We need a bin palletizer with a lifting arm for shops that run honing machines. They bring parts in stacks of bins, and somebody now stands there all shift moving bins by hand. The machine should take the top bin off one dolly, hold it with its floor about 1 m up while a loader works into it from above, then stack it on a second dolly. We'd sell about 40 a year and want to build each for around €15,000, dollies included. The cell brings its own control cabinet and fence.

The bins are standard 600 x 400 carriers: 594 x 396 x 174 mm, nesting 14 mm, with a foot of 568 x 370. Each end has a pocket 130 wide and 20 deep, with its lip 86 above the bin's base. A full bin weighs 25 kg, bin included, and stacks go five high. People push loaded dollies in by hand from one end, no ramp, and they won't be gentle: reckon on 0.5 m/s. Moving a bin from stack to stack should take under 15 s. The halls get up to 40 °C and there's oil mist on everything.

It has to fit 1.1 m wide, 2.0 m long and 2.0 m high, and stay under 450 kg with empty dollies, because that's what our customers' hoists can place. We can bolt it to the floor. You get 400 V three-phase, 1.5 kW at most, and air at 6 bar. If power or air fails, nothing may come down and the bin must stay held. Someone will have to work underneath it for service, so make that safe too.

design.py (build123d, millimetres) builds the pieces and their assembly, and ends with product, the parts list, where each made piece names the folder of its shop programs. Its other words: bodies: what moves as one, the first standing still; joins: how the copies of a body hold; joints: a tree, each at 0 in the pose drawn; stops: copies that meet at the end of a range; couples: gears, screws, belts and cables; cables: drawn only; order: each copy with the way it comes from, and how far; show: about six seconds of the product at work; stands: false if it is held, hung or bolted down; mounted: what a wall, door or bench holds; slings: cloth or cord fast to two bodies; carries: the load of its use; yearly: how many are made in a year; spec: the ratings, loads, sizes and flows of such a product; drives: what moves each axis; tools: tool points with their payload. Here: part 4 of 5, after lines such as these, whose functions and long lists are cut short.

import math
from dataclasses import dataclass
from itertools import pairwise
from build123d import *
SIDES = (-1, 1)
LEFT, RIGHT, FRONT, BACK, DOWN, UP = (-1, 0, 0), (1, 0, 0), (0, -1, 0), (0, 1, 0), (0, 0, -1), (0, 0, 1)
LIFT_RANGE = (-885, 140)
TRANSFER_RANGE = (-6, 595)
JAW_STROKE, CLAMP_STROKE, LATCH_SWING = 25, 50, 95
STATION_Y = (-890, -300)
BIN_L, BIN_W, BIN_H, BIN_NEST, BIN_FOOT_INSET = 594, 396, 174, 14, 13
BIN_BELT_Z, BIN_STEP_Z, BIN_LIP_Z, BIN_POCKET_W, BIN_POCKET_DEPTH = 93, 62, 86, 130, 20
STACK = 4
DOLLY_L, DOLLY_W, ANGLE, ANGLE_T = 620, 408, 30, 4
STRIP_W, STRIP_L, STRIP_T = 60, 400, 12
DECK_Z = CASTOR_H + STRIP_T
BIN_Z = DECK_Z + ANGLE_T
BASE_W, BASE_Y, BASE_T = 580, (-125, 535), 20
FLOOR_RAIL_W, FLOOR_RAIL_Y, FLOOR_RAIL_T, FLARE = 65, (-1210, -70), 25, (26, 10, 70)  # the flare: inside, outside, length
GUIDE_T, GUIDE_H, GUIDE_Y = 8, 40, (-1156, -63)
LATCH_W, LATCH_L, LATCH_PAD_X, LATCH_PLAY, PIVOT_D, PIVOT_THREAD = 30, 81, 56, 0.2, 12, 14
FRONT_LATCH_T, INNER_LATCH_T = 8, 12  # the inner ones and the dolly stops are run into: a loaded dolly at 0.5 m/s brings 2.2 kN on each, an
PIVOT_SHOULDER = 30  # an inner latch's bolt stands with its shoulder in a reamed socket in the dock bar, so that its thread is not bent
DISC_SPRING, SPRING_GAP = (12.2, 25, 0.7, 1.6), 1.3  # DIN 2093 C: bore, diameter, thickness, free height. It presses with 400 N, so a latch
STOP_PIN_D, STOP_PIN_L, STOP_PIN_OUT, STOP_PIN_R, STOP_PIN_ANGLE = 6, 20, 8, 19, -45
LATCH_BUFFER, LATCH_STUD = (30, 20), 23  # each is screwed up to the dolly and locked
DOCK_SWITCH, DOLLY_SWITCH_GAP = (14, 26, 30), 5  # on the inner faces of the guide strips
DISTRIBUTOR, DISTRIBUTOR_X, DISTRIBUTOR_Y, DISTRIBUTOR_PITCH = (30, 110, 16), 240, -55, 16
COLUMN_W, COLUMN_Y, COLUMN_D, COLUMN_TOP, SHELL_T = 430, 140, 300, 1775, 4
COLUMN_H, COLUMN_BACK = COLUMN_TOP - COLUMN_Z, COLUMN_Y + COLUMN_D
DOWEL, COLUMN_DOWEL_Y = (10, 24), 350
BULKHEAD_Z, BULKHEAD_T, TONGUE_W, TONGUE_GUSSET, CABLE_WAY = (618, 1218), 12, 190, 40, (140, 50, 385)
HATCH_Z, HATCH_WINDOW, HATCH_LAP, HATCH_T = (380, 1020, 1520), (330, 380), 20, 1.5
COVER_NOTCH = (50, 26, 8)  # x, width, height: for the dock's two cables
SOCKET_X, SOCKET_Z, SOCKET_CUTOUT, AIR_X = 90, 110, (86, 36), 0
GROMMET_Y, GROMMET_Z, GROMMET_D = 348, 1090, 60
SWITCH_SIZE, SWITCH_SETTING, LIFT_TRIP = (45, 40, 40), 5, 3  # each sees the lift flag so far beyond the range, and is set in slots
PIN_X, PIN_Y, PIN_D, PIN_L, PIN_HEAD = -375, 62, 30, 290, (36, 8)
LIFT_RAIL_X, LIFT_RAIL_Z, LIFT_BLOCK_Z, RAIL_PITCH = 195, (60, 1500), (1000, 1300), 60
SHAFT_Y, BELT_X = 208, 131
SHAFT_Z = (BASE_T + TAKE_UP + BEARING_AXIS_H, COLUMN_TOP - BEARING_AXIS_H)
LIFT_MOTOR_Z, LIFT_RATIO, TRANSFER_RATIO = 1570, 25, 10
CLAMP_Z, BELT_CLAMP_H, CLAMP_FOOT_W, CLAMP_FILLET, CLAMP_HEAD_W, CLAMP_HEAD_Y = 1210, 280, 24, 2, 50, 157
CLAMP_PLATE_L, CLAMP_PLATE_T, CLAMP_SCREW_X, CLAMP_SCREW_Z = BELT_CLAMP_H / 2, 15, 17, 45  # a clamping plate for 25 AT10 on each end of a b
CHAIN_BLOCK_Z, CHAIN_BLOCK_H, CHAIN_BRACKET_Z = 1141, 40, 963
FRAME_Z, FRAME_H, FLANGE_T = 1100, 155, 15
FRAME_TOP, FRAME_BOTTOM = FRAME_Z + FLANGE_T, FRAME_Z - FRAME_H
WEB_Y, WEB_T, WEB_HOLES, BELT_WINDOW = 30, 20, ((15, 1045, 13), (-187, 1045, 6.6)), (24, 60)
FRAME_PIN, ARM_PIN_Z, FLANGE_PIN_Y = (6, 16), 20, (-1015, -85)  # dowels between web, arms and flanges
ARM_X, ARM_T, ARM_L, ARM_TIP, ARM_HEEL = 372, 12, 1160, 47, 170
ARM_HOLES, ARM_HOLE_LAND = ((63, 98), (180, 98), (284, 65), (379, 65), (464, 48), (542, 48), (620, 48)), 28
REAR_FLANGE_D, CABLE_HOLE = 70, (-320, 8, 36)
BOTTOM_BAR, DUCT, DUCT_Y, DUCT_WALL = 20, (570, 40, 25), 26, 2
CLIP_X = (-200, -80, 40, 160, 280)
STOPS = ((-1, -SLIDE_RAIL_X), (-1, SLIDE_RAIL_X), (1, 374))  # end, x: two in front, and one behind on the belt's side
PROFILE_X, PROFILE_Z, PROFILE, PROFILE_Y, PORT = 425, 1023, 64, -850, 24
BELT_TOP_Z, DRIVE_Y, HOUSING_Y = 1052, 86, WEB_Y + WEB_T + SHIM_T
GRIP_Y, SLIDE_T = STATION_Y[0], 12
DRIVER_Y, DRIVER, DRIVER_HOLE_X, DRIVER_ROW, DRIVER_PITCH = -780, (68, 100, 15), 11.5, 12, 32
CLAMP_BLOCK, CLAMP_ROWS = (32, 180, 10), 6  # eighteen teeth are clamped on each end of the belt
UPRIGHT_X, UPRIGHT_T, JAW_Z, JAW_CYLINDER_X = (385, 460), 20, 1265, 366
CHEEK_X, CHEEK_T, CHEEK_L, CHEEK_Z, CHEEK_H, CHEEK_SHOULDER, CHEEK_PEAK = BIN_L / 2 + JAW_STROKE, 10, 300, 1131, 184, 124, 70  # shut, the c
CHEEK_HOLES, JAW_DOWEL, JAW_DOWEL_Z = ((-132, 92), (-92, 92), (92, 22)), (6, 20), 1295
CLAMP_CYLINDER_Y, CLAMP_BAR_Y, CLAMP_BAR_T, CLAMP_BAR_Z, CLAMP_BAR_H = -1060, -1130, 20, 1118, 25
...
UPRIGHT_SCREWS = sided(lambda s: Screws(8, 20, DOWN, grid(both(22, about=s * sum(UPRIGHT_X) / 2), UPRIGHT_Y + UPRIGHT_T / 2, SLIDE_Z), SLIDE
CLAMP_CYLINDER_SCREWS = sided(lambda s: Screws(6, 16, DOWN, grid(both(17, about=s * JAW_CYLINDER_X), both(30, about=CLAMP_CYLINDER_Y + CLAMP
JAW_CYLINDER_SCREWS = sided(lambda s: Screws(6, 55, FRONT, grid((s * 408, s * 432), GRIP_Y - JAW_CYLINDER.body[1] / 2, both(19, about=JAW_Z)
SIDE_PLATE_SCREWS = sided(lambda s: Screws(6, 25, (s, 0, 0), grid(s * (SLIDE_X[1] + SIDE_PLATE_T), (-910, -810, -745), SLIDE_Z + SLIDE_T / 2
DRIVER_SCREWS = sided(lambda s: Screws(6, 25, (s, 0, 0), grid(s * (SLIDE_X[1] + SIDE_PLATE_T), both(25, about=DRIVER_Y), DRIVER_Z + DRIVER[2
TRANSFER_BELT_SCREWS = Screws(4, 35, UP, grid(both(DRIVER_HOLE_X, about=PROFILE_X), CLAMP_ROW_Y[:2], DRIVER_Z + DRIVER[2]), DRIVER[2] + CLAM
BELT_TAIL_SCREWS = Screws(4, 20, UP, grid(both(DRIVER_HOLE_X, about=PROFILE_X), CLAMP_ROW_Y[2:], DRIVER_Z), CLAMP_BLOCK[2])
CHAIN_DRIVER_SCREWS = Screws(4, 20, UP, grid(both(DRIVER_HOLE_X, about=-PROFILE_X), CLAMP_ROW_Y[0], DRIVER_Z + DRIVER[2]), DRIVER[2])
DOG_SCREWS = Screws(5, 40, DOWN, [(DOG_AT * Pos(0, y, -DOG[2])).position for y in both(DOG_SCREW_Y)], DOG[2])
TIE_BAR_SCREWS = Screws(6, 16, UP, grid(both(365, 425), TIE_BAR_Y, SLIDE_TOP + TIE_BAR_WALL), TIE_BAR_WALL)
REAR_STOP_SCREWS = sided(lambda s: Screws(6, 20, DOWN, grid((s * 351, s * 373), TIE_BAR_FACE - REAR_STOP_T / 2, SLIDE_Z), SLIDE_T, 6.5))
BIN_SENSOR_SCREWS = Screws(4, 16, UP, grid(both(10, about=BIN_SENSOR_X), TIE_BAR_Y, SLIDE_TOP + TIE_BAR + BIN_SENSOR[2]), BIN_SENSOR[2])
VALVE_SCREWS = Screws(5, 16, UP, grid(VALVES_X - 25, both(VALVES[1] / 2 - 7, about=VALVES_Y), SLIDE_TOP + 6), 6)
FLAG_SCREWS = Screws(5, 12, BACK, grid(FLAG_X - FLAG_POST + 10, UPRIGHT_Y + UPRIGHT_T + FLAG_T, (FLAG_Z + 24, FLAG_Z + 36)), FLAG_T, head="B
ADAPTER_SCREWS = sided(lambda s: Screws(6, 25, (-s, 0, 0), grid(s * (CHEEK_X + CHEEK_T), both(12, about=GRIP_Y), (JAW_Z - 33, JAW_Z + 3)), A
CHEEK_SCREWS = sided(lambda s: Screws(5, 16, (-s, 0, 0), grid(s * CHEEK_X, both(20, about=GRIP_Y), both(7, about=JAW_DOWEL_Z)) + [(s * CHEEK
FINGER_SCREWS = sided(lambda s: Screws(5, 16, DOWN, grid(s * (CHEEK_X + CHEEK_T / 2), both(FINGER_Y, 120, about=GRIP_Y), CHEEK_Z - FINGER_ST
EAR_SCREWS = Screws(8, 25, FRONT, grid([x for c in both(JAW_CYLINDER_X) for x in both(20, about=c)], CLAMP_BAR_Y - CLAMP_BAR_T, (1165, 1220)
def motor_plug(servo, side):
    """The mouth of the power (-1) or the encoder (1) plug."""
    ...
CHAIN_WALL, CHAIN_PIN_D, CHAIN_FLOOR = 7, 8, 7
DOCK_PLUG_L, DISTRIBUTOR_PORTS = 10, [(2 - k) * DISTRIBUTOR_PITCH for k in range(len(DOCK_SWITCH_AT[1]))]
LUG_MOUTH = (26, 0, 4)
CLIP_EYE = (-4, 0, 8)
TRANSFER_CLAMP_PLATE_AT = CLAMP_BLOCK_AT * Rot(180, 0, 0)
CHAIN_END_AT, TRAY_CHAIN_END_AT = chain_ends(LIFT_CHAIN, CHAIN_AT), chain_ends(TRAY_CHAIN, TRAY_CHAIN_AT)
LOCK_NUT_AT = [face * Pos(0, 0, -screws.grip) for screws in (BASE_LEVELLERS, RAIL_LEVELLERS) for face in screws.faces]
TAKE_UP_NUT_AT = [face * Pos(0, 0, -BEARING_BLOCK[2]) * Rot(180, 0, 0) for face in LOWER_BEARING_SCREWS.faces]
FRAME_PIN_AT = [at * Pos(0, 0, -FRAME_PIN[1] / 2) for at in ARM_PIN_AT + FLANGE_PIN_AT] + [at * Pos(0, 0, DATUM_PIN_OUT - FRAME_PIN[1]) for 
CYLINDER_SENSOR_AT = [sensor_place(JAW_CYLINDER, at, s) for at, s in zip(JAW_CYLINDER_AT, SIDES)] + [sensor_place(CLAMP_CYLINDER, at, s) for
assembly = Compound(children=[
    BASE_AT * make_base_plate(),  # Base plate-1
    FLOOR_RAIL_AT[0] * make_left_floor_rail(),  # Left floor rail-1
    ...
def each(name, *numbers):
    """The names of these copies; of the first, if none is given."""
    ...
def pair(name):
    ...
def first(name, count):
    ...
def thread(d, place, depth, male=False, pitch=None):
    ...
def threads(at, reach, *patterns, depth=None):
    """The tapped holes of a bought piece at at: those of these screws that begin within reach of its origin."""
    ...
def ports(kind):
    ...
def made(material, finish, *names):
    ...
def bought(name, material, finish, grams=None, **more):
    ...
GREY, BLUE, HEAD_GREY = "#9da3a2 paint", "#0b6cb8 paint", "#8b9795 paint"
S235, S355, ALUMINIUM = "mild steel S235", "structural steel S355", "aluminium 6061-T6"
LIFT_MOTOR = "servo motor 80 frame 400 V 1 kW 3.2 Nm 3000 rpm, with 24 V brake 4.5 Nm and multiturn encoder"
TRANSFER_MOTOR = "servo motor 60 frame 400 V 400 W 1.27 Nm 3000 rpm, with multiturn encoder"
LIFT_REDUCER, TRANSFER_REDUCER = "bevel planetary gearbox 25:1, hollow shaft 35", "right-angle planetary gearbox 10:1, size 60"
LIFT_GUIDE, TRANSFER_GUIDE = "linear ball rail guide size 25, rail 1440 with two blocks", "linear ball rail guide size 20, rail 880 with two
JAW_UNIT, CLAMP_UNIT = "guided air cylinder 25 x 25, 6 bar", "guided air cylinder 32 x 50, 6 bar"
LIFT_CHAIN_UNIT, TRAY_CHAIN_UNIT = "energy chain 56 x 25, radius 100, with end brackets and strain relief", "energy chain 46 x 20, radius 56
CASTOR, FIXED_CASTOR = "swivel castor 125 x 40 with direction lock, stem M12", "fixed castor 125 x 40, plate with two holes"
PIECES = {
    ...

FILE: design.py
    **made("steel DC01", GREY, "Front cover", "Hatch"),
    **made(S235, BLUE, "Long angle", "Short angle", "Castor strip", "Bin locator"),
    **made(S235, "blackened steel", "Front latch"),
    **{name: {"folder": "inner_latch", "material": S355, "finish": "zinc steel"} for name in ("Inner latch", "Dolly stop")},
    **made(ALUMINIUM, HEAD_GREY, "Head plate", "Head block", "Head cap", "Pin bracket", "Pin holder"),
    **made(ALUMINIUM, "aluminium", "Bearing block", "Belt clamp", "Block spacer", "Carriage plate", "Chain block", "Rear web", "Arm", "Left flange",
           "Right flange", "Front bar", "Rear flange", "Bottom bar", "End plate", "Idler", "Pulley housing", "Left slide plate", "Right slide plate",
           "Side plate", "Driver foot", "Clamp block", "Upright", "Jaw adapter", "Cheek", "Clamp bar", "Rear stop", "Torque lug", "Stop block"),
    **made("aluminium 6063-T6", "aluminium", "Axis profile", "Cable duct", "Tie bar"),
    **made("aluminium 5052-H32", "aluminium", "Chain tray", "Sensor tab", "Housing cover"),
    **made("steel C45", "#e09a14 paint", "Locking pin"),
    **made("steel C45", "blackened steel", "Drive shaft", "Idler shaft", "Finger strip"),
    **made("free-cutting steel 11SMnPb30", "blackened steel", "Pulley spacer", "Gearbox spacer", "Idler axle", "Idler spacer"),
    **made(S235, "zinc steel", "Torque arm", "Lift flag", "Switch dog", "Housing shim", "End washer", "Pulley washer", "Cable flag"),
    **made("acetal (POM)", "black plastic", "Slot strip"),
    **made("rubber NBR", "black rubber", "Pad"),

    **{name: {"bought": f"{STANDARD[name.rsplit(' M', 1)[0]]} M{name.rsplit(' M', 1)[1]}", "finish": "zinc steel"} for name in SCREW_PLACES},
    "Stop pin": bought(f"hardened dowel pin ISO 8734 {STOP_PIN_D} x {STOP_PIN_L}", "hardened steel", "steel"),
    "Jaw dowel": {"bought": f"ISO2338 {JAW_DOWEL[0]}x{JAW_DOWEL[1]}"},
    "Frame pin": {"bought": f"ISO2338 {FRAME_PIN[0]}x{FRAME_PIN[1]}"},
    "Dowel": {"bought": f"ISO2338 {DOWEL[0]}x{DOWEL[1]}"},
    "Shoulder bolt": bought(f"shoulder bolt with hexagon head, {PIVOT_D} x {FRONT_LATCH_T + SPRING_GAP}, M10", "steel", "zinc steel", threads=[thread(10, Pos(), PIVOT_THREAD, True)]),
    "Long shoulder bolt": bought(f"shoulder bolt with hexagon head, {PIVOT_D} x {PIVOT_SHOULDER}, M10, class 12.9, zinc flake", "steel", "zinc steel",
                                 threads=[thread(10, Pos(0, 0, -PIVOT_SOCKET), PIVOT_THREAD, True)]),
    "Friction washer": bought("disc spring DIN 2093 C 25 x 12.2 x 0.7", "spring steel", "blackened steel", flexible=True),
    "Latch buffer": bought("polyurethane buffer 30 x 20, stud M8", "TPU", "black rubber", threads=[thread(8, Pos(), LATCH_STUD, True)]),
    "Buffer nut": {"bought": "ISO4032 M8"},
    "Latch switch": bought("inductive proximity switch, flush, range 3, 24 V, normally open, M8 plug", "PBT-GF30", "black plastic", 20),
    "Dolly switch": bought("inductive proximity switch, flush, range 8, 24 V, normally open, M8 plug", "PBT-GF30", "black plastic", 20),
    "Distributor": bought("passive sensor distributor 24 V, five M8 sockets, with caps for unused ones", "PBT-GF30", "black plastic", 80),
    "Foot buffer": bought("polyurethane buffer 40 x 30, stud M10", "TPU", "black rubber", threads=[thread(10, Pos(), 16, True)]),
    "Head buffer": bought("polyurethane buffer 30 x 25, stud M8", "TPU", "black rubber", threads=[thread(8, Pos(), 10, True)]),
    "Rail buffer": bought("polyurethane buffer 25 x 25, stud M6", "TPU", "black rubber", threads=[thread(6, Pos(), 12, True)]),
    "Castor fork": bought(CASTOR, "steel", "zinc steel", threads=[thread(12, Rot(180, 0, 0), STRIP_T, True)]),
    "Castor wheel": bought(CASTOR, "PA6", "#b4b4b0 plastic", 300),
    "Fixed castor fork": bought(FIXED_CASTOR, "steel", "zinc steel"),
    "Fixed castor wheel": bought(FIXED_CASTOR, "PA6", "#b4b4b0 plastic", 300),
    "Bin": bought("small load carrier 600 x 400 x 174", "PP", "#0b6cb8 plastic", 2600, prop=True),
    "Bumper": bought("foam edge protector, round 40", "foam", "#e09a14 plastic", 150),
    "Power inlet": bought("power inlet 400 V 16 A, industrial connector size 16 B, 16 poles and earth", "aluminium", "grey paint", 190),
    "Signal inlet": bought("24 V power and signal inlet, industrial connector size 16 B, 40 poles and earth", "aluminium", "grey paint", 190),
    "Air inlet": bought("push-in bulkhead fitting 8 mm, M12", "brass", "nickel", threads=[thread(12, Pos(), 16, True)]),
    "Thin nut": {"bought": "ISO4035 M12"},
    "Take-up nut": {"bought": "ISO4035 M10"},
    "Clamp washer": {"bought": "ISO7089 M8"},
    "Torque bush": bought("rubber-metal bush 10 x 25 x 20 / 24", "steel", "blackened steel", 45),
    "Grommet": bought("grommet 60", "rubber", "black rubber"),
    "Lift limit switch": bought("inductive proximity switch 40 x 40, flush, range 15, 24 V, normally closed", "PBT-GF30", "#e8c21a plastic", 130, threads=threads(SWITCH_AT[0], 40, SWITCH_SCREWS)),
    "Transfer limit switch": bought("inductive proximity switch with slot clamp, flush, range 4, 24 V, normally closed", "PA6", "black plastic", 10),
    "Switch plug": bought("M8 sensor plug with slot clamp", "brass", "nickel", 15),
    "Tip sensor": bought("photoelectric sensor 24 V", "ABS", "black plastic", 20),
    "Bin sensor": bought("photoelectric sensor 24 V, background suppression at 60", "ABS", "black plastic", 15),
    "Valve terminal": bought("valve terminal 24 V, three 5/3 valves with double pilot check blocks, pressure switch, silencers, field bus node and 16 inputs", "aluminium", "#6f7880 paint", 750),
    "Flow control": bought("one-way flow control elbow G 1/8, 6 mm", "brass", "nickel", 30, threads=[thread(PORT_D, Pos(), PORT_DEPTH - 1, True, PORT_PITCH)]),
    "Earth lug": bought("earth ring terminal M6, 6 mm2", "copper", "nickel"),
    "Toothed washer": bought("toothed lock washer DIN 6798 A 6.4", "spring steel", "zinc steel"),
    "Cable clip": bought("cable clip 12", "PA6", "#b4b4b0 plastic"),
    **{f"Shaft bearing {ring}": bought("ball bearing 6206-2RS C3", "steel", "steel", grams) for ring, grams in (("inner", 60), ("outer", 140))},
    **{f"Idler bearing {ring}": {"bought": "BEARING 6001"} for ring in ("inner", "outer")},
    "Pulley key": bought("parallel key DIN 6885 A 8x7x22", "steel", "steel"),
    "Drive key": bought("parallel key DIN 6885 A 10x8x80", "steel", "steel"),
    "Lift pulley": bought("timing pulley 24 AT10, bore 30 with keyway", "steel", "blackened steel"),
    "Transfer pulley": bought("timing pulley 31 AT5, bore 14 with keyway", "aluminium", "aluminium"),
    "Lift belt": bought("timing belt 25 AT10, steel cords", "TPU", "black rubber", 550),
    "Transfer belt": bought("timing belt 16 AT5, steel cords", "TPU", "black rubber", 105),
    "Lift clamping plate": bought(f"belt clamping plate 25 AT10, {CLAMP_PLATE_L:g} long", "aluminium", "aluminium"),
    "Transfer clamping plate": bought(f"belt clamping plate 16 AT5, {CLAMP_BLOCK[1]} long", "aluminium", "aluminium", threads=threads(TRANSFER_CLAMP_PLATE_AT, CLAMP_BLOCK[1], TRANSFER_BELT_SCREWS, BELT_TAIL_SCREWS, depth=CLAMP_BLOCK[2])),
    "Lift gearbox": bought(LIFT_REDUCER, "aluminium", "#3c4650 paint", 5200, threads=threads(SHAFT_AT[1], 200, GEARBOX_SCREWS, LIFT_MOTOR_SCREWS)),
    "Lift gearbox output": bought(LIFT_REDUCER, "steel", "steel", 1700),
    "Lift gearbox input": bought(LIFT_REDUCER, "steel", "steel", 400),
    "Lift motor": bought(LIFT_MOTOR, "aluminium", "black paint", 1000),
    "Lift stator": bought(LIFT_MOTOR, "steel", "copper", 1500),
    "Lift brake": bought(LIFT_MOTOR, "steel", "blackened steel", 600),
    "Lift encoder": bought(LIFT_MOTOR, "PBT-GF30", "green plastic", 80),
    "Lift rotor": bought(LIFT_MOTOR, "steel", "steel", 900),
    "Transfer gearbox": bought(TRANSFER_REDUCER, "aluminium", "#3c4650 paint", 1400, threads=threads(HOUSING_AT, 100, TRANSFER_GEARBOX_SCREWS) + threads(HOUSING_AT, 100, TRANSFER_MOTOR_SCREWS, depth=12)),
    "Transfer gearbox output": bought(TRANSFER_REDUCER, "steel", "steel", 170, threads=threads(HOUSING_AT, 100, TRANSFER_PULLEY_SCREW)),
    "Transfer gearbox input": bought(TRANSFER_REDUCER, "steel", "steel", 130),
    "Transfer motor": bought(TRANSFER_MOTOR, "aluminium", "black paint", 400),
    "Transfer stator": bought(TRANSFER_MOTOR, "steel", "copper", 550),
    "Transfer encoder": bought(TRANSFER_MOTOR, "PBT-GF30", "green plastic", 50),
    "Transfer rotor": bought(TRANSFER_MOTOR, "steel", "steel", 350),
    "Lift rail": bought(LIFT_GUIDE, "steel", "steel", 4600),
    "Lift block": bought(LIFT_GUIDE, "steel", "steel", 510, threads=threads(LIFT_BLOCK_AT[1], 60, LIFT_BLOCK_SCREWS, depth=8)),
    "Transfer rail": bought(TRANSFER_GUIDE, "steel", "steel", 1830),
    "Transfer block": bought(TRANSFER_GUIDE, "steel", "steel", 240, threads=threads(SLIDE_BLOCK_AT[2], 60, SLIDE_BLOCK_SCREWS[1], depth=8)),
    "Lift chain": bought(LIFT_CHAIN_UNIT, "PA6", "black plastic", 900),
    "Lift chain end": bought(LIFT_CHAIN_UNIT, "PA6", "black plastic", 40, threads=threads(CHAIN_END_AT[0], 60, CHAIN_HEAD_SCREWS, depth=CHAIN_FLOOR)),
    "Transfer chain": bought(TRAY_CHAIN_UNIT, "PA6", "black plastic", 400),
    "Transfer chain end": bought(TRAY_CHAIN_UNIT, "PA6", "black plastic", 25, threads=threads(TRAY_CHAIN_END_AT[0], 60, CHAIN_DRIVER_SCREWS, depth=CHAIN_FLOOR)),
    "Jaw cylinder": bought(JAW_UNIT, "aluminium", "aluminium", 800, threads=ports(JAW_CYLINDER)),
    "Jaw yoke": bought(JAW_UNIT, "steel", "steel", 450, threads=threads(JAW_CYLINDER_AT[1], 60, ADAPTER_SCREWS[1], depth=JAW_CYLINDER.yoke_t)),
    "Clamp cylinder": bought(CLAMP_UNIT, "aluminium", "aluminium", 1300, threads=ports(CLAMP_CYLINDER) + threads(CLAMP_CYLINDER_AT[1], 120, CLAMP_CYLINDER_SCREWS[1])),
    "Clamp yoke": bought(CLAMP_UNIT, "steel", "steel", 850, threads=threads(CLAMP_CYLINDER_AT[1], 120, EAR_SCREWS, depth=CLAMP_CYLINDER.yoke_t)),
    "Cylinder switch": bought("cylinder switch with slot clamp, 24 V, two outputs", "PA6", "black plastic", 10),
}


def screws_of(*patterns):
    """The copies in these patterns; a pattern may be a left and a right one."""
    return [copy for p in patterns for screws in (p.values() if isinstance(p, dict) else [p]) for copy in screws.copies]


def ones(*names):
    return [f"{name}-1" for name in names]


def pairs(*names):
    return [copy for name in names for copy in pair(name)]


def number(side):
    """Left copies are the first, right ones the second."""
    return 1 if side < 0 else 2


def on_side(side, *names):
    return [f"{name}-{number(side)}" for name in names]


HAND = {-1: "Left", 1: "Right"}
DOCK_BARS = ["Mirrored dock bar-1", *pair("Dock bar"), "Mirrored dock bar-2"]
LATCHES = pair("Front latch") + first("Inner latch", 4)
PIVOT_BOLTS, STRIPS = pair("Shoulder bolt") + first("Long shoulder bolt", 4), ones("Guide strip", "Switch strip")
RAIL_BARS, WHEELS = ones("Rail bar", "Datum rail bar"), first("Castor wheel", 4) + first("Fixed castor wheel", 4)
DOLLIES = ("front dolly", "rear dolly")


# ---- what moves as one

def pulley_keys(*ends):
    """The keys at these shaft ends; the first end has none."""
    return [f"Pulley key-{n - 1}" for n in ends if n > 1]


def shaft_body(k):
    """What turns with the lower (0) or the upper (1) lift shaft at its two ends."""
    ends = (2 * k + 1, 2 * k + 2)
    return [copy for name in ("Shaft bearing inner", "Pulley spacer", "Lift pulley", "End washer") for copy in each(name, *ends)] + pulley_keys(*ends) + screws_of(PULLEY_SCREWS[k])


def dolly_body(k):
    two, four = (2 * k + 1, 2 * k + 2), range(4 * k + 1, 4 * k + 5)
    return [copy for name in ("Long angle", "Short angle", "Castor strip", "Castor fork", "Fixed castor fork") for copy in each(name, *two)] + each("Bin locator", *four) + CASTOR_BOLTS[k].copies


BODIES = {
    "base": ["Base plate-1"],
    "lift": first("Lift block", 4) + first("Cable clip", len(CLIP_X)) + first("Stop block", len(STOPS)) + first("Lift clamping plate", 4) + first("Clamp washer", 6) + first("Frame pin", len(FRAME_PIN_AT))
    + ["Transfer chain end-2", "Pulley washer-2", "Housing shim-1", "Earth lug-2", "Toothed washer-2", *each("Dowel", 5, 6)]
    + pairs("Belt clamp", "Block spacer", "Arm", "Transfer rail", "Idler bearing inner", "Idler spacer", "Transfer limit switch", "Switch plug")
    + ones("Carriage plate", "Chain block", "Rear web", "Left flange", "Right flange", "Front bar", "Bumper", "Rear flange", "Bottom bar", "Cable duct", "Chain tray",
           "Lift chain end", "Transfer chain", "Sensor tab", "Tip sensor", "Axis profile", "End plate", "Idler axle", "Pulley housing", "Housing cover", "Transfer gearbox",
           "Transfer motor", "Transfer stator", "Transfer encoder", "Transfer belt", "Lift flag")
    + screws_of(LIFT_BLOCK_SCREWS, BELT_CLAMP_SCREWS, LIFT_BELT_SCREWS, CHAIN_HEAD_SCREWS, WEB_SCREWS, ARM_SCREWS, BOTTOM_BAR_SCREWS, FLANGE_SCREWS, BEAM_SCREWS,
                FRONT_BAR_SCREWS, DUCT_SCREWS, CLIP_SCREWS, SLIDE_RAIL_SCREWS, TRAY_SCREWS, TAB_SCREWS, TIP_SENSOR_SCREWS, TRAY_CHAIN_SCREWS, PROFILE_REAR_SCREWS,
                PROFILE_FRONT_SCREWS, END_PLATE_SCREWS, AXLE_SCREW, HOUSING_SCREWS, HOUSING_COVER_SCREWS, TRANSFER_GEARBOX_SCREWS, TRANSFER_MOTOR_SCREWS, EARTH_SCREWS[1],
                LIFT_FLAG_SCREWS, CARRIAGE_PLUGS, STOP_BLOCK_SCREWS),
    "shuttle": first("Transfer block", 4) + first("Flow control", 8) + first("Cylinder switch", 4) + first("Rail buffer", len(STOPS)) + each("Pad", 3, 4)
    + pairs("Side plate", "Driver foot", "Upright", "Jaw cylinder", "Clamp cylinder", "Rear stop")
    + ones("Left slide plate", "Right slide plate", "Clamp block", "Switch dog", "Transfer clamping plate", "Transfer chain end", "Tie bar", "Bin sensor", "Valve terminal", "Cable flag")
    + screws_of(SLIDE_BLOCK_SCREWS, UPRIGHT_SCREWS, CLAMP_CYLINDER_SCREWS, JAW_CYLINDER_SCREWS, SIDE_PLATE_SCREWS, DRIVER_SCREWS, TRANSFER_BELT_SCREWS,
                BELT_TAIL_SCREWS, CHAIN_DRIVER_SCREWS, TIE_BAR_SCREWS, REAR_STOP_SCREWS, VALVE_SCREWS, FLAG_SCREWS, BIN_SENSOR_SCREWS, DOG_SCREWS),
    **{f"{HAND[s].lower()} jaw": on_side(s, "Jaw yoke", "Jaw adapter", "Jaw dowel", "Cheek", "Finger strip") + screws_of(ADAPTER_SCREWS[s], CHEEK_SCREWS[s], FINGER_SCREWS[s]) for s in SIDES},
    "clamp": ["Clamp bar-1", *pairs("Clamp yoke", "Pad"), *EAR_SCREWS.copies],
    "idler shaft": ["Idler shaft-1", *shaft_body(0)],
    "drive shaft": ones("Drive shaft", "Drive key", "Lift gearbox output") + pair("Gearbox spacer") + shaft_body(1),
    "lift rotor": ones("Lift rotor", "Lift gearbox input"),
    "transfer pulley": ones("Transfer pulley", "Transfer gearbox output", "Pulley washer") + TRANSFER_PULLEY_SCREW.copies,
    "transfer rotor": ones("Transfer rotor", "Transfer gearbox input"),
    "idler": ["Idler-1", *pair("Idler bearing outer")],
    **{f"latch {k + 1}": [latch, f"Latch buffer-{k + 1}", f"Buffer nut-{k + 1}"] for k, latch in enumerate(LATCHES)},
    DOLLIES[0]: dolly_body(0),
    DOLLIES[1]: dolly_body(1) + each("Bin", *range(2, STACK + 2)),
    **{f"wheel {k + 1}": [wheel] for k, wheel in enumerate(WHEELS)},
    "bin": ["Bin-1"],
}

JOINS = [
    *(["Base plate-1", f"{HAND[s]} floor rail-1", "weld"] for s in SIDES),
    *([f"Dock post-{k + 1}", other, "weld"] for k in range(8) for other in (f"{HAND[SIDES[k % 2]]} floor rail-1", DOCK_BARS[k // 4 * 2 + k % 2], STRIPS[k % 2])),
    *([f"Entry plate-{number(s)}", other, "weld"] for s in SIDES for other in (f"{HAND[s]} floor rail-1", STRIPS[s > 0])),
    *([f"Stop pin-{k + 1}", DOCK_BARS[k // 4 * 2 + k % 2], "press"] for k in range(len(LATCHES))),
    *([f"Long angle-{k + a}", f"{name}-{k + b}", "weld"] for k in (0, 2) for a in (1, 2) for b in (1, 2) for name in ("Short angle", "Castor strip")),
    *([f"Bin locator-{k + 1}", f"Long angle-{k // 2 + 1}", "weld"] for k in range(len(LOCATOR_AT))),
    *(["Column shell-1", copy, "weld"] for copy in RAIL_BARS + pair("Bulkhead") + ones("Foot plate", "Top flange")),
    *([bar, copy, "weld"] for bar in RAIL_BARS for copy in pair("Bulkhead") + ones("Foot plate", "Top flange")),
    *([f"Dowel-{k + 1}", ones("Base plate", "Top flange", "Carriage plate")[k // 2], "press"] for k in range(6)),
    *([f"Frame pin-{k + 1}", holder, "press"] for k, holder in enumerate(4 * ["Rear web-1"] + 2 * ["Arm-1"] + 2 * ["Arm-2"] + 4 * ["Right flange-1"])),
    ["Torque bush-1", "Torque arm-1", "press"],
    ["Pin keeper-1", "Bulkhead-2", "weld"],
    ["Grommet-1", "Column shell-1", "snap"],
    ["Locking pin-1", "Pin holder-1", "rests"],
    *([f"Shaft bearing inner-{k + 1}", ("Idler shaft-1", "Drive shaft-1")[k // 2], "press"] for k in range(4)),
    *([f"Shaft bearing outer-{k + 1}", f"Bearing block-{k + 1}", "press"] for k in range(4)),
    *([copy, "Idler-1", "press"] for copy in pair("Idler bearing outer")),
    *([switch, cylinder, "clamp"] for switch, cylinder in zip(first("Cylinder switch", 4), pairs("Jaw cylinder", "Clamp cylinder"))),
    *([copy, "Axis profile-1", "clamp"] for copy in pairs("Transfer limit switch", "Switch plug")),
    *([*on_side(s, "Jaw dowel", "Jaw adapter"), "press"] for s in SIDES),
    ["Bumper-1", "Front bar-1", "glue"],
    *([f"Pad-{k + 1}", holder, "glue"] for k, holder in enumerate(["Clamp bar-1"] * 2 + pair("Rear stop"))),
    *(["Bin-2", copy, "rests"] for copy in each("Long angle", 3, 4)),
    *([f"Bin-{k + 1}", f"Bin-{k}", "rests"] for k in range(2, STACK + 1)),
]


# ---- axes

def joint(name, kind, on, at, axis, limits=None, moves=None, **more):
    return {"name": name, "type": kind, "on": on, "moves": moves or name, "at": list(at), "axis": list(axis), **({"range": list(limits)} if limits else {}), **more}


def opened(*latches):
    return {"bin.slide": GRIPPED_AT, **{f"latch {k}": LATCH_SWING for k in latches}}


LIFT_TURN, TRANSFER_TURN = AT10.pitch * AT10.teeth, AT5.pitch * AT5.teeth  # mm for one turn of the pulley
STATION_PITCH, STACK_RISE = STATION_Y[1] - STATION_Y[0], STACK * (BIN_H - BIN_NEST)
DOLLY_RUN = STATION_Y[1] + DOLLY_W / 2 - FLOOR_RAIL_Y[0] + 50
GRIPPED_AT = CHEEK_Z - BIN_Z - BIN_LIP_Z  # how far the fingers stand above the lips of the front bin
FINGER_DROP = -LIFT_RANGE[0] - GRIPPED_AT  # how far below the lips they go in and out
FAR = 50000
OUT_OF_DOCK, ON_PADS = (math.degrees(y / FAR) for y in (-DOLLY_RUN, PAD_GAP))

JOINTS = [
    joint("lift", "slide", "base", (0, COLUMN_Y, sum(LIFT_BLOCK_Z) / 2), UP, LIFT_RANGE),
    joint("transfer", "slide", "lift", (0, GRIP_Y, SLIDE_Z), BACK, TRANSFER_RANGE, "shuttle"),
    *(joint(f"{HAND[s].lower()} jaw", "slide", "shuttle", (s * JAW_CYLINDER_X, GRIP_Y, JAW_Z), (-s, 0, 0), (0, JAW_STROKE)) for s in SIDES),
    joint("clamp", "slide", "shuttle", (0, CLAMP_CYLINDER_Y, CLAMP_CYLINDER_Z), BACK, (0, CLAMP_STROKE)),
    joint("idler shaft", "hinge", "base", SHAFT_AT[0].position, RIGHT),
    joint("drive shaft", "hinge", "base", SHAFT_AT[1].position, RIGHT),
    joint("lift rotor", "hinge", "base", LIFT_MOTOR_AT.position, UP),
    joint("transfer pulley", "hinge", "lift", TRANSFER_PULLEY_AT.position, RIGHT),
    joint("transfer rotor", "hinge", "lift", TRANSFER_MOTOR_AT.position, BACK),
    joint("idler", "hinge", "lift", IDLER_AT.position, RIGHT),
    *(joint(f"latch {k + 1}", "hinge", "base", LATCH_AT[k].position, (0, BAR_ENDS[k][0], 0), (0, LATCH_SWING), holds_by=[f"Friction washer-{k + 1}", latch]) for k, latch in enumerate(LATCHES)),
    *(joint(name, "slide", "base", (0, y, DECK_Z), FRONT, (0, DOLLY_RUN), loose=True, after=after) for name, y, after in zip(DOLLIES, STATION_Y, (opened(1, 2), {**opened(*range(1, 7)), DOLLIES[0]: DOLLY_RUN}))),
    *(joint(f"wheel {k + 1}", "hinge", DOLLIES[k % 4 // 2], at.position, RIGHT) for k, at in enumerate(WHEEL_AT)),
    joint("bin", "turn-slide", "shuttle", (0, GRIP_Y, FAR), UP, about=list(RIGHT), range={"slide": [0, -LIFT_RANGE[0]], "turn": [OUT_OF_DOCK, ON_PADS]}, loose=True),
]

COUPLES = [
    {"follows": "drive shaft", "drive": "lift", "ratio": -360 / LIFT_TURN, "cable": True},
    {"follows": "idler shaft", "drive": "drive shaft", "between": each("Lift pulley", 2, 4), "belt": "Lift belt-2"},
    {"follows": "lift rotor", "drive": "drive shaft", "ratio": LIFT_RATIO, "between": ones("Lift gearbox input", "Lift gearbox output"), "unit": True},
    {"follows": "transfer pulley", "drive": "transfer", "ratio": -360 / TRANSFER_TURN, "cable": True},
    {"follows": "idler", "drive": "transfer pulley", "between": ones("Idler", "Transfer pulley"), "belt": "Transfer belt-1"},
    {"follows": "transfer rotor", "drive": "transfer pulley", "ratio": TRANSFER_RATIO, "between": ones("Transfer gearbox input", "Transfer gearbox output"), "unit": True},
]

# Lift: 3.2 Nm x 25 x 0.9 on a radius of 38.2. Transfer: 1.27 Nm x 10 x 0.9 on 24.7. Cylinders at 6 bar.
# The amplifiers limit the peaks, so that a clamped belt end bears its pretension and nine tenths of the drive's force with a quarter to spare:
# 750 + 1305 N on 14 teeth of 184 N at each lift belt, and 280 + 510 N on 18 teeth of 56 N at the transfer belt.
DRIVES = [
    {"joint": "lift", "by": ones("Lift stator", "Lift rotor"), "rated": 1880, "peak": 2900, "speed": 480, "brake": True},
    {"joint": "transfer", "by": ones("Transfer stator", "Transfer rotor"), "rated": 460, "peak": 560, "speed": 500},
    *({"joint": f"{HAND[s].lower()} jaw", "by": on_side(s, "Jaw cylinder", "Jaw yoke"), "rated": 290, "peak": 290, "speed": 50} for s in SIDES),
    {"joint": "clamp", "by": on_side(1, "Clamp cylinder", "Clamp yoke"), "rated": 800, "peak": 800, "speed": 100},
]


# ---- order of assembly

def put(copies, way=UP, travel=60, **more):
    return {"put": copies, "from": list(way), "travel": travel, **more}


def brought(copies, *moves):
    """Brought in by several moves, listed from its place outward."""
    return {"put": copies, "path": [list(move) for move in moves]}


def driven(*patterns):
    return [put(screws.copies, screws.way, screws.length + screws.sunk + 2) for p in patterns for screws in (p.values() if isinstance(p, dict) else [p])]


def group(name, steps, way=UP, travel=60):
    """Built aside, and brought in as one."""
    return [{"group": name, "steps": steps}, put([f"@{name}"], way, travel)]


def latch_steps(k):
    """A latch goes on once the dolly behind it stands in the dock; a dolly stop has neither washer nor shoulder bolt."""
    end, piece = BAR_ENDS[k][2], (LATCHES + pair("Dolly stop"))[k]
    sunk = PIVOT_SOCKET if piece in LATCHES[2:] else 0
    steps = [put([piece]), put([f"Latch buffer-{k + 1}"], (0, -end, 0), 25), put([f"Buffer nut-{k + 1}"], (0, end, 0), 15)]
    if k < len(LATCHES):
        steps += [put([f"Friction washer-{k + 1}"], (0, end, 0), 10), put([PIVOT_BOLTS[k]], (0, end, 0), sunk + 30)]
    return [{"group": f"padded latch {k + 1}", "steps": steps}, brought([f"@padded latch {k + 1}"], (0, end * (sunk + PIVOT_THREAD + 1), 0), (0, 0, 80))]


def shaft_steps_of(k):
    """Bearings, blocks and pulleys go onto both ends of a lift shaft."""
    steps = []
    for s in SIDES:
        n, way = 2 * k + number(s), (s, 0, 0)
        steps += [put([f"Shaft bearing inner-{n}", f"Shaft bearing outer-{n}"], way, 70), put([f"Bearing block-{n}"], way, 70), put([f"Pulley spacer-{n}"], way, 50),
                  *(put([key], UP, 15) for key in pulley_keys(n)), put([f"Lift pulley-{n}"], way, 40), put([f"End washer-{n}"], way, 10), *driven(PULLEY_SCREWS[k][s])]
    return steps


def clamping_steps(s, end):
    """The lower (-1) or the upper (1) end of a lift belt: its plate and the screws come in through a hatch."""
    screws = [copy for copy, face in zip(LIFT_BELT_SCREWS.copies, LIFT_BELT_SCREWS.faces) if s * face.position.X > 0 and end * (face.position.Z - CLAMP_Z) > 0]
    way = (0, LIFT_BELT_SCREWS.length + 2, 0), (-s * 50, 0, 130 if end > 0 else -20), (0, 300, 0)
    return [brought([f"Lift clamping plate-{number(s) + 1 + end}"], *way), brought(screws, *way)]


def slide_steps(s):
    n, out = number(s), (s, 0, 0)
    return [
        put([f"{HAND[s]} slide plate-1"]), put(each("Transfer block", 2 * n - 1, 2 * n), DOWN, 30), *driven(SLIDE_BLOCK_SCREWS[s]),
        put(on_side(s, "Upright", "Rear stop")), *driven(UPRIGHT_SCREWS[s], REAR_STOP_SCREWS[s]),
        put(on_side(s, "Jaw cylinder", "Jaw yoke"), FRONT, 50), *driven(JAW_CYLINDER_SCREWS[s]), put([f"Cylinder switch-{n}"], FRONT, 10),
        put(on_side(s, "Clamp cylinder", "Clamp yoke"), FRONT, 120), *driven(CLAMP_CYLINDER_SCREWS[s]), put([f"Cylinder switch-{n + 2}"], out, 10),
        *(put([f"Rail buffer-{k + 1}"], (0, end, 0), 15) for k, (end, x) in enumerate(STOPS) if s * x > 0),
    ]


def jaw_steps(s):
    way = (-s, 0, 0)
    cheek = [put(on_side(s, "Cheek")), put(on_side(s, "Finger strip"), DOWN, 20), *driven(FINGER_SCREWS[s])]
    return [put(on_side(s, "Jaw adapter"), way, 30), *driven(ADAPTER_SCREWS[s]), put(on_side(s, "Jaw dowel"), way, 25), *group(f"{HAND[s].lower()} cheek", cheek, way, 30), *driven(CHEEK_SCREWS[s])]


def dolly_steps(k):
    two, four = (2 * k + 1, 2 * k + 2), range(4 * k + 1, 4 * k + 5)
    frame = [put(each("Castor strip", *two)), put(each("Long angle", *two)), put(each("Short angle", *two)), put(each("Bin locator", *four))]
    castors = [put(each(f"{kind} fork", *two) + each(f"{kind} wheel", *two), DOWN, 20) for kind in ("Castor", "Fixed castor")]
    return group(DOLLIES[k], [*frame, *castors, *driven(CASTOR_BOLTS[k])], FRONT, DOLLY_RUN)


ORDER = [
    *group("dock", [
        put(["Base plate-1"]), put(ones("Left floor rail", "Right floor rail")), put(first("Dock post", 8)), put(DOCK_BARS), put(STRIPS, UP, 100), put(pair("Entry plate"), UP, 180),
        *(put([f"Stop pin-{k + 1}"], (0, BAR_ENDS[k][2], 0), STOP_PIN_L - STOP_PIN_OUT + 1) for k in range(len(LATCHES))), *latch_steps(6), *latch_steps(7), *driven(DOLLY_STOP_SCREWS),
        put(each("Latch switch", 2, 4, 6) + pair("Dolly switch"), LEFT, 20), put(each("Latch switch", 1, 3, 5), RIGHT, 20), *driven(DOCK_SWITCH_SCREWS),
        put(pair("Distributor"), UP, 20), *driven(DISTRIBUTOR_SCREWS),
    ]),
    put(first("Thin nut", 6), UP, 10), *driven(BASE_LEVELLERS, RAIL_LEVELLERS), put(pair("Foot buffer") + pair("Dowel"), UP, 20),
    *group("lower shaft", [put(["Idler shaft-1"]), *shaft_steps_of(0), *driven(LOWER_BEARING_SCREWS), put(first("Take-up nut", 4), DOWN, 30)]),
    *group("column", [
        put(["Foot plate-1"]), put(["Column shell-1"]), put(["Top flange-1", *pair("Bulkhead")], FRONT, 320), put(["Pin keeper-1"], FRONT, 200), put(RAIL_BARS, FRONT, 30),
        put(first("Slot strip", 4), FRONT, 30), *driven(SLOT_SCREWS), put(["Earth lug-1"], UP, 20), put(["Toothed washer-1"], UP, 20), *driven(EARTH_SCREWS[0]),
    ], UP, 140), *driven(FOOT_SCREWS),
    put(each("Dowel", 3, 4), UP, 20),
    *group("lift drive", [
        put(["Drive shaft-1"]), put(["Drive key-1"], UP, 15), put(ones("Lift gearbox", "Lift gearbox output", "Lift gearbox input"), RIGHT, 220),
        *(put(on_side(s, "Gearbox spacer"), (s, 0, 0), 90) for s in SIDES),
        *group("bushed arm", [put(["Torque arm-1"]), put(["Torque bush-1"], RIGHT, 25)], RIGHT, 100), *driven(GEARBOX_SCREWS),
        put(["Torque lug-1"], LEFT, 20), *driven(TORQUE_BUSH_SCREW), *shaft_steps_of(1),
        put(ones("Lift motor", "Lift stator", "Lift brake", "Lift encoder", "Lift rotor"), DOWN, 45), *driven(LIFT_MOTOR_SCREWS),
        put(["Top plate-1"]), *driven(UPPER_BEARING_SCREWS, TORQUE_LUG_SCREWS),
    ], UP, 420), *driven(TOP_SCREWS),
    {"group": "flagged clamp", "steps": [put(["Belt clamp-1"]), put(["Lift flag-1"], LEFT, 10), *driven(LIFT_FLAG_SCREWS)]},
    *(brought([clamp], (0, 0, -135), (-s * 40, 0, 0), (0, -110, 0)) for s, clamp in zip(SIDES, ("@flagged clamp", "Belt clamp-2"))),
    put(pair("Lift belt"), in_place="threaded"),
    *(step for end in SIDES for s in SIDES for step in clamping_steps(s, end)),
    brought(pair("Lift limit switch"), (100, 300, 0)), *driven(SWITCH_SCREWS),
    put(ones("Power inlet", "Signal inlet"), BACK, 30), *driven(SOCKET_SCREWS), put(["Air inlet-1"], BACK, 20), brought(["Thin nut-7"], (0, -40, 0), (0, 0, 170), (0, 100, 0)), put(["Grommet-1"], RIGHT, 10),
    put(["Front cover-1"], FRONT, 120), *driven(COVER_END_SCREWS, COVER_MID_SCREWS),
    put(pair("Lift rail"), FRONT, 30), *driven(LIFT_RAIL_SCREWS), *(brought(each("Lift block", *two), (0, 0, LIFT_RAIL_Z[1] - z + 60), (0, -60, 0)) for two, z in zip(((1, 2), (3, 4)), LIFT_BLOCK_Z)),
    put(pair("Block spacer"), FRONT, 40), put(["Carriage plate-1"], FRONT, 40), *driven(LIFT_BLOCK_SCREWS),
    put(first("Clamp washer", 6), FRONT, 10), *driven(BELT_CLAMP_SCREWS, CARRIAGE_PLUGS), put(each("Dowel", 5, 6), FRONT, 20),
    put(["Earth lug-2"], BACK, 20), put(["Toothed washer-2"], BACK, 20), *driven(EARTH_SCREWS[1]),
    *group("head", [
        put(pair("Head plate")), put(["Head cap-1"]), *driven(CAP_SCREWS), put(["Pin bracket-1"], FRONT, 20), *driven(BRACKET_SCREWS, BRACKET_EDGE_SCREWS),
        put(["Pin holder-1"], LEFT, 80), *driven(HOLDER_SCREWS), put(pair("Head block"), BACK, 60), put(pair("Head buffer"), DOWN, 15),
    ], FRONT, 100), *driven(HEAD_SCREWS), put(["Locking pin-1"], UP, PIN_L + 10),
    *group("frame", [
        put(["Rear web-1"]), put(first("Frame pin", 4), FRONT, 15), put(pair("Arm") + ["Bottom bar-1"], FRONT, 30), *driven(ARM_SCREWS, BOTTOM_BAR_SCREWS),
        put(first("Cable clip", len(CLIP_X)), UP, 20), *driven(CLIP_SCREWS),
        *group("transfer profile", [
            put(["Axis profile-1"]),
            {"group": "idler", "steps": [
                put(["Idler-1"]), put(ones("Idler bearing inner", "Idler bearing outer"), LEFT, 15), put(["Idler spacer-1"], RIGHT, 25),
                put(["Idler bearing inner-2", "Idler bearing outer-2"], RIGHT, 15),
            ]}, put(["@idler"], UP, 70), put(["Idler spacer-2"], UP, 50), put(["Idler axle-1"], LEFT, 70), put(["Pulley washer-2"], RIGHT, 10), *driven(AXLE_SCREW),
            *(put([copy], BACK, 830) for copy in pair("Transfer limit switch")), put(pair("Switch plug"), BACK, 60),
        ], FRONT, 30), *driven(PROFILE_REAR_SCREWS), put(["End plate-1"], FRONT, 20), *driven(PROFILE_FRONT_SCREWS),
        put(["Housing shim-1"], BACK, 10),
        *group("transfer drive", [
            put(["Pulley housing-1"]), put(ones("Transfer gearbox", "Transfer gearbox output", "Transfer gearbox input"), LEFT, 50), *driven(TRANSFER_GEARBOX_SCREWS),
            put(["Transfer pulley-1"], RIGHT, 40), put(["Pulley washer-1"], RIGHT, 20), *driven(TRANSFER_PULLEY_SCREW),
            put(ones("Transfer motor", "Transfer stator", "Transfer encoder", "Transfer rotor"), BACK, 40), *driven(TRANSFER_MOTOR_SCREWS),
        ], BACK, 30), *driven(HOUSING_SCREWS),
        put(["Transfer clamping plate-1"], UP, 20), put(["Transfer belt-1"], in_place="threaded"), put(["Housing cover-1"], RIGHT, 10), *driven(HOUSING_COVER_SCREWS),
        put(["Clamp block-1"], UP, 20), *driven(BELT_TAIL_SCREWS),
        put(["Driver foot-2"], UP, 30), *driven(TRANSFER_BELT_SCREWS),
        put(["Chain tray-1"], LEFT, 20), *driven(TRAY_SCREWS), put(["Sensor tab-1"], LEFT, 20), *driven(TAB_SCREWS), put(["Tip sensor-1"], LEFT, 20), *driven(TIP_SENSOR_SCREWS),
        put(["Transfer chain-1", *pair("Transfer chain end")], UP, 170), *driven(TRAY_CHAIN_SCREWS), put(["Driver foot-1"], UP, 50), *driven(CHAIN_DRIVER_SCREWS),
        put(each("Frame pin", 5, 6, 7, 8), UP, 15), put(ones("Left flange", "Right flange"), UP, 20), *driven(FLANGE_SCREWS, END_PLATE_SCREWS),
        put(["Rear flange-1"], UP, 20), *driven(BEAM_SCREWS),
        put(["Front bar-1"], FRONT, 20), *driven(FRONT_BAR_SCREWS), put(["Bumper-1"], FRONT, 40),
        put(each("Frame pin", 9, 10, 11, 12), UP, 15), put(pair("Transfer rail"), UP, 20), *driven(SLIDE_RAIL_SCREWS),
    ], FRONT, 250), *driven(WEB_SCREWS),
    put(["Lift chain-1", *pair("Lift chain end")], UP, 600), put(["Chain block-1"], UP, 80), *driven(CHAIN_HEAD_SCREWS),
    put(["Chain bracket-1"], BACK, 90), *driven(CHAIN_BRACKET_SCREWS, CHAIN_FOOT_SCREWS), put(["Cable duct-1"], FRONT, 80), put(DUCT_SCREWS.copies, UP, 40),
    *(step for s in SIDES for step in group(f"{HAND[s].lower()} slide", slide_steps(s), FRONT, 600)),
    put(first("Stop block", len(STOPS)), UP, 60), *driven(STOP_BLOCK_SCREWS),
    *(step for s in SIDES for step in (put(on_side(s, "Side plate"), (s, 0, 0), 20), *driven(SIDE_PLATE_SCREWS[s], DRIVER_SCREWS[s]))),
    put(["Switch dog-1"], DOWN, 20), *driven(DOG_SCREWS),
    put(["Tie bar-1"]), put(TIE_BAR_SCREWS.copies, UP, 60), put(each("Pad", 3, 4), FRONT, 10), put(["Bin sensor-1"], UP, 20), *driven(BIN_SENSOR_SCREWS),
    put(["Valve terminal-1"], UP, 70), *driven(VALVE_SCREWS), put(["Cable flag-1"], BACK, 10), *driven(FLAG_SCREWS), put(first("Flow control", 8), UP, 10),
    *(step for s in SIDES for step in jaw_steps(s)),
    put(["Clamp bar-1"], FRONT, 20), *driven(EAR_SCREWS), put(pair("Pad"), BACK, 10),
    put(first("Hatch", len(HATCH_Z)), BACK, 10), *driven(HATCH_SCREWS),
    *dolly_steps(1), *(step for k in (5, 4, 3, 2) for step in latch_steps(k)), *dolly_steps(0), *latch_steps(1), *latch_steps(0),
    *(put([f"Bin-{k + 1}"], UP, 40) for k in range(STACK + 1)),
]

# ---- cables and hoses

def laid(body, radius, *corners):
    """Way points along these corners, with bends of that radius as far as the straights allow."""
    corners = [Vector(c) for c in corners]
    legs = [b - a for a, b in pairwise(corners)]
    turns = [0, *(math.tan(math.radians(a.get_angle(b)) / 2) for a, b in pairwise(legs)), 0]
    room = [0.98 * leg.length / (turns[k] + turns[k + 1] or 1) for k, leg in enumerate(legs)]
    points = [(corners[0], legs[0])]
    for k in range(1, len(legs)):
        reach = turns[k] * min(radius, room[k - 1], room[k])
        points += [(corners[k] - legs[k - 1].normalized() * reach, legs[k - 1]), (corners[k] + legs[k].normalized() * reach, legs[k])]
    return [[body, list(at), list(way.normalized())] for at, way in [*points, (corners[-1], legs[-1])]]


def cable(d, finish, *runs):
    return {"d": d, "finish": finish, "through": [point for run in runs for point in run]}


def spot(at, point=(0, 0, 0), by=(0, 0, 0)):
    return (at * Pos(point)).position + Vector(by)


BEND, POWER, FEEDBACK, BLACK, HOSE, EARTH = 35, "#e0701e rubber", "#2f8f3c rubber", "black rubber", "#30343a rubber", "green and yellow rubber"
INNER_Y, WAY_Y = COLUMN_BACK - 18, CABLE_WAY[2]
OVER_Z, LEAD_Z = CHAIN_BLOCK_Z + 62, JAW_Z - 5
DUCT_END, DUCT_Z = DUCT[0] / 2, FRAME_TOP + DUCT[2] / 2
ARM_WAY_Y, ARM_WAY_Z = WEB_Y - ARM_HOLES[0][0], FRAME_Z - ARM_HOLE_LAND - ARM_HOLES[0][1] / 2
TIE_BAR_Z, TIE_BAR_END, VALVE_TOP = SLIDE_TOP + TIE_BAR / 2, TIE_BAR_L / 2, SLIDE_TOP + VALVES[2]


def from_socket(x, lane, z):
    """From the back of a socket up through the bulkheads' slots."""
    return [(x, INNER_Y + 2 * (x == AIR_X), SOCKET_Z), (x, WAY_Y, SOCKET_Z), (x, WAY_Y, SOCKET_Z + 120), (lane, WAY_Y, SOCKET_Z + 340), (lane, WAY_Y, z)]


def round_bend(body, kind, at, across, outward=0):
    """Through an energy chain's bend, from its fixed to its moving strand."""
    r = kind.radius + outward
    places = [at * Rot(-a, 0, 0) * Pos(across, r, 0) for a in range(0, 181, 45)]
    return [[body, list(place.position), list(spot(place, DOWN) - place.position)] for place in places]


def to_lift_chain(x, lane, across, dy=0):
    """Out through the grommet, down into the chain's fixed end and round its bend."""
    z, end = GROMMET_Z + 0.8 * across, spot(CHAIN_END_AT[1], by=(across, dy, 0))
    return laid("base", BEND, *from_socket(x, lane, z), (COLUMN_W / 2 - 50, end.Y, z), (end.X, end.Y, z), end) + round_bend("base", LIFT_CHAIN, CHAIN_AT, across, dy)


def from_lift_chain(across, dy, *corners):
    start = spot(CHAIN_END_AT[0], by=(across, -dy, 0))
    return laid("lift", BEND, start, (start.X, start.Y, OVER_Z), *corners)


def through_duct(y, z, x_down, y_down):
    """Over the carriage, along the duct and down through the rear flange."""
    y, z = DUCT_Y + y, DUCT_Z + z
    return [(DUCT_END + 35, y, OVER_Z), (DUCT_END + 35, y, z), (-DUCT_END - 4, y, z), (CABLE_HOLE[0] + x_down, CABLE_HOLE[1] + y_down, z)]


def into_tie_bar(start, arch, y, z):
    """From the valve terminal in an arch past the cable flag, and through the tie bar to its left end."""
    y, z, out = TIE_BAR_Y + y, TIE_BAR_Z + z, TIE_BAR_END + 32 - z / 2
    return [(*start, VALVE_TOP), (*start, arch), (FLAG_X - 6, y - 12, arch), (out, y - 8, z + 100), (out, y, z), (-out, y, z)]


def to_valves(x, lane, across, duct, side, start, arch, level):
    """The whole way from the column's foot to the valve terminal."""
    down = (CABLE_HOLE[0] + 5 * side, CABLE_HOLE[1] - 6)
    fixed, moving = (spot(at, by=(8 * side, 0, 0)) for at in reversed(TRAY_CHAIN_END_AT))
    shuttle = into_tie_bar(start, arch, 9.5, level)
    return (
        to_lift_chain(x, lane, across),
        from_lift_chain(across, 0, *through_duct(duct, 0, 5 * side, -6), (*down, ARM_WAY_Z + 22 + 5 * side), (-ARM_X + 10, ARM_WAY_Y, ARM_WAY_Z + 22 + 5 * side),
                        (fixed.X, ARM_WAY_Y - 10, ARM_WAY_Z + 22), (fixed.X, -160, fixed.Z), fixed),
        round_bend("lift", TRAY_CHAIN, TRAY_CHAIN_AT, 8 * side),
        laid("shuttle", BEND, moving, (moving.X, shuttle[-1][1], moving.Z), (*shuttle[-1][:2], moving.Z), *reversed(shuttle)),
    )


def mouth(k, back=0):
    return spot(FITTING_AT[k] * Pos(0, back), FITTING_MOUTH)

def switch_end(k, back=0):
    return spot(CYLINDER_SENSOR_AT[k], (-30 - back, 0, 0))


def to_transfer_motor(x, lane, across, side):
    plug = spot(TRANSFER_MOTOR_AT, motor_plug(TRANSFER_SERVO, side))
    return to_lift_chain(x, lane, across), from_lift_chain(across, 0, (plug.X, plug.Y + 40, OVER_Z - 30), plug + (0, 40, 0), plug)


def to_lift_motor(x, lane, side):
    plug = spot(LIFT_MOTOR_AT, motor_plug(LIFT_SERVO, side))
    return laid("base", BEND, *from_socket(x, lane, BULKHEAD_Z[1] + 50), plug - (0, 0, 60), plug)


def to_switch_plug(k):
    """Along the bottom bar's clips, and under the profile to its outer face."""
    dy, plug, eye = 4.4 * k - 2.2, spot(PLUG_AT[k], (24, 0, 0)), spot(CLIP_AT[0], CLIP_EYE)
    y, low = eye.Y + dy, PROFILE_Z - PROFILE / 2 - 8
    return to_lift_chain(SOCKET_X + 10 * k, 40 + 6 * k, -23, 5 * k - 5), from_lift_chain(
        -23, 5 * k - 5, *through_duct(13, 5 * k - 5, 5 * k - 5, 7), (CABLE_HOLE[0] + 5 * k - 5, CABLE_HOLE[1] + 7, eye.Z + 30), (eye.X - 50, y, eye.Z), (CLIP_X[-1] + 25, y, eye.Z),
        (ARM_X - 30, ARM_WAY_Y + dy, low + 5), (plug.X + 12, ARM_WAY_Y + dy, low), plug + (12, 0, 0), plug)


def to_distributor(s, k, switch):
    """From a dock switch's plug, tied under the guide strip, to its socket on the same side."""
    plug, port = spot(switch, (-DOCK_SWITCH[0] / 2, 0, -DOCK_SWITCH[2] - DOCK_PLUG_L)), spot(DISTRIBUTOR_AT[s > 0], (0, DISTRIBUTOR_PORTS[k], DISTRIBUTOR[2] + DOCK_PLUG_L))
    x, z = s * (GUIDE_FACE + GUIDE_T / 2), GUIDE_TOP - GUIDE_H - 2.5 - 4.5 * k
    return laid("base", 15, plug, (plug.X, plug.Y, z - 20), (x, plug.Y + 45, z - 20), (x, plug.Y + 90, z), (x, port.Y, z), (port.X, port.Y, z), port)


DOCK_CABLE_Z = BASE_T + 5
LIFT_SWITCH_PLUG = (SWITCH_SIZE[0] / 2, SWITCH_SIZE[1] / 2 + 14, 0)
TIP_PLUG = spot(TIP_SENSOR_AT, (-5.5, 0, 32))
BIN_SENSOR_LEAD = spot(BIN_SENSOR_AT, (BIN_SENSOR[0] / 2, 0, BIN_SENSOR[2] / 2))
VALVE_Y = [VALVES_Y + y for y in (*VALVE_SLICES, 27, 39)]  # left jaw, right jaw, clamp, inputs, supply

# Supply: the cell's cabinet, which is left out, feeds the two connectors and the air inlet at the column's foot.
# It holds the isolator, a 10 A breaker for the amplifiers, 4 A fuses for the 24 V rails, and the air's filter, regulator and shut-off valve.
#   Power inlet:          lift amplifier 3 x 400 V, 2.8 A rated, limited to 4.3 A, with earth and the brake's 24 V 0.5 A: orange cable 4 x 1.5 + 2 x 1
#                         transfer amplifier 3 x 400 V, 1.2 A rated, limited to 1.5 A, with earth: orange cable 4 x 1
#                         earth: a green and yellow wire of 6 mm2 to the column, and one to the carriage, each on a screw of its own in bare metal
#   Signal inlet:         both encoders to their amplifiers, 10 V 0.15 A each: green cables
#                         24 V 2 A and the field bus to the valve terminal, which drives three valves and reads the four cylinder switches and the bin sensor: green cable
#                         four limit switches and the tip sensor, 24 V 30 mA each, to inputs of the controller: black leads
#                         six latch and two dolly switches, 24 V 15 mA each, through the two distributors to inputs of the controller, which holds the lift until all eight are made: black cables
#   Air inlet:            6 bar, to the valve terminal, and from its valves and their check blocks through the flow controls to the cylinders
#   The cell's stop button cuts both amplifiers (safe torque off), the brake's and the valves' 24 V: the brake shuts, and the check blocks keep the bin gripped.
#   The frame moves in the open, so the machine stands behind the cell's fence, whose door contact acts like the stop button.
CABLES = [
    cable(10, POWER, to_lift_motor(-SOCKET_X - 15, -30, -1)),
    cable(7, FEEDBACK, to_lift_motor(SOCKET_X - 30, -15, 1)),
    cable(9, POWER, *to_transfer_motor(-SOCKET_X + 15, 0, 10, -1)),
    cable(7, FEEDBACK, *to_transfer_motor(SOCKET_X - 20, 12, 22, 1)),
    cable(7, FEEDBACK, *to_valves(SOCKET_X - 10, 32, -14, 5, -1, (VALVES_X + 5, VALVE_Y[4]), 1325, -2.5)),
    cable(8, HOSE, *to_valves(AIR_X, 22, -3, -3, 1, (VALVES_X + 22, VALVE_Y[4]), 1315, -11)),
    *(cable(4, BLACK, laid("base", BEND, *way, spot(at, LIFT_SWITCH_PLUG, (0, 70, 0)), spot(at, LIFT_SWITCH_PLUG)))
      for at, way in zip(SWITCH_AT, (from_socket(SOCKET_X + 30, 0, 0)[:2] + [(SOCKET_X + 30, WAY_Y - 50, SWITCH_Z[0])], from_socket(SOCKET_X + 25, -50, SWITCH_Z[1])))),
    *(cable(4, BLACK, *to_switch_plug(k)) for k in (0, 1)),
    *(cable(3, BLACK, laid("lift", 30, spot(switch, (3, 16, 0)), spot(switch, (3, 60, 0)), spot(switch, (3, 110, plug.position.Z - switch.position.Z)), spot(plug, (3, -7, 0))))
      for switch, plug in zip(LIMIT_AT, PLUG_AT)),
    cable(4, BLACK, to_lift_chain(SOCKET_X + 20, 52, -23, 5), from_lift_chain(
        -23, 5, *through_duct(13, 5, 5, 7), (CABLE_HOLE[0] + 5, CABLE_HOLE[1] + 7, ARM_WAY_Z + 38), (-ARM_X + 10, ARM_WAY_Y, ARM_WAY_Z + 38), (TIP_PLUG.X, ARM_WAY_Y - 8, ARM_WAY_Z + 38),
        (TIP_PLUG.X, ARM_WAY_Y - 60, FRAME_Z - 3), (TIP_PLUG.X, TIP_PLUG.Y, FRAME_Z - 3), TIP_PLUG)),
    # the dock's switches
    *(cable(4, BLACK, to_distributor(s, k, switch)) for s in SIDES for k, switch in enumerate(DOCK_SWITCH_AT[s])),
    *(cable(6, BLACK, laid("base", 25, spot(at, (0, DISTRIBUTOR[1] / 2, DOCK_CABLE_Z - BASE_T)), (s * DISTRIBUTOR_X, COLUMN_Y - 30, DOCK_CABLE_Z), (COVER_NOTCH[0] + 5 * s, COLUMN_Y - 30, DOCK_CABLE_Z),
                           (COVER_NOTCH[0] + 5 * s, SHAFT_Y + 30, DOCK_CABLE_Z), (SOCKET_X - 25 + 5 * s, WAY_Y - 40, SOCKET_Z - 10), (SOCKET_X - 25 + 5 * s, INNER_Y, SOCKET_Z - 10)))
      for s, at in zip(SIDES, DISTRIBUTOR_AT)),
    # earth wires
    cable(5, EARTH, laid("base", BEND, (-SOCKET_X, INNER_Y, SOCKET_Z), (-SOCKET_X, WAY_Y - 40, SOCKET_Z), spot(EARTH_AT[0], LUG_MOUTH, (50, 0, 0)), spot(EARTH_AT[0], LUG_MOUTH))),
    cable(5, EARTH, to_lift_chain(-SOCKET_X + 30, 60, 22, 8), from_lift_chain(22, 8, spot(EARTH_AT[1], LUG_MOUTH, (0, 0, 55)), spot(EARTH_AT[1], LUG_MOUTH))),
    # hoses to the right jaw and the right clamp cylinder
    cable(6, HOSE, laid("shuttle", BEND, (VALVES_X - 28, VALVE_Y[1], VALVE_TOP), (VALVES_X - 28, VALVE_Y[1], mouth(2).Z), mouth(2, 40), mouth(2))),
    cable(6, HOSE, laid("shuttle", BEND, (VALVES_X + 22, VALVE_Y[1], VALVE_TOP), (VALVES_X + 22, VALVE_Y[1], 1290), (mouth(3, 22).X, VALVE_Y[0] - 30, mouth(3).Z), mouth(3, 22), mouth(3))),
    *(cable(6, HOSE, laid("shuttle", BEND, (x, VALVE_Y[2], VALVE_TOP), (x, VALVE_Y[2], z - 30), (FLAG_X + 14, VALVE_Y[0] - 10, z), (FLAG_X + 14, GRIP_Y - 40, z), mouth(k, 60), mouth(k))) for k, x, z in ((6, VALVES_X + 20, 1324), (7, VALVES_X + 30, 1314))),
    # hoses to the left jaw and the left clamp cylinder
    *(cable(6, HOSE, laid("shuttle", BEND, *way, (*way[-1][:2], TIE_BAR_Z + 80), mouth(k, 70), mouth(k)))
      for k, way in ((0, into_tie_bar((VALVES_X - 10, VALVE_Y[0]), 1352, -9.5, 10.5)), (1, into_tie_bar((VALVES_X + 6, VALVE_Y[0]), 1346, -9.5, 3.5)))),
    *(cable(6, HOSE, laid("shuttle", BEND, *way, (*way[-1][:2], z), (way[-1][0], mouth(k).Y, z), mouth(k)))
      for k, z, way in ((4, 1284, into_tie_bar((VALVES_X - 10, VALVE_Y[2]), 1340, -9.5, -10.5)), (5, 1284, into_tie_bar((VALVES_X + 4, VALVE_Y[2]), 1334, -9.5, -3.5)))),
    # leads of the bin sensor and of the cylinder switches
    cable(3, BLACK, laid("shuttle", 20, (VALVES_X - 30, VALVE_Y[4], VALVE_TOP), (VALVES_X - 30, VALVE_Y[4], 1250), (VALVES_X - 50, TIE_BAR_Y, 1250), BIN_SENSOR_LEAD + (60, 0, 0), BIN_SENSOR_LEAD)),
    *(cable(3, BLACK, laid("shuttle", BEND, *way, (*way[-1][:2], LEAD_Z), (way[-1][0], switch_end(k).Y + 30 * (k > 1), LEAD_Z), switch_end(k, 24), switch_end(k)))
      for k, way in ((0, into_tie_bar((VALVES_X - 20, VALVE_Y[3]), 1330, 9.5, 9)), (2, into_tie_bar((VALVES_X - 5, VALVE_Y[3]), 1328, 9.5, 4.5)))),
    *(cable(3, BLACK, laid("shuttle", 20, (x, VALVE_Y[3], VALVE_TOP), (x, VALVE_Y[3], 1250), (FLAG_X + 16, VALVE_Y[2], LEAD_Z), (FLAG_X + 16, switch_end(k).Y + 30 * (k > 1), LEAD_Z), switch_end(k, 20), switch_end(k)))
      for k, x in ((1, VALVES_X + 12), (3, VALVES_X + 28))),
    cable(1, "steel", [["lift", [BELT_X, BELT_BACK_Y + 1, CLAMP_Z], list(UP)], ["drive shaft", [BELT_X, BELT_BACK_Y + 1, SHAFT_Z[1]], list(UP)]]),
    cable(1, "steel", [["shuttle", [PROFILE_X, DRIVER_Y, BELT_TOP_Z - 0.8], list(BACK)], ["transfer pulley", [PROFILE_X, DRIVE_Y, BELT_TOP_Z - 0.8], list(BACK)]]),
]

# ---- one cycle: the bin on the front dolly goes onto the stack

def jaws(travel):
    return {"left jaw": travel, "right jaw": travel}
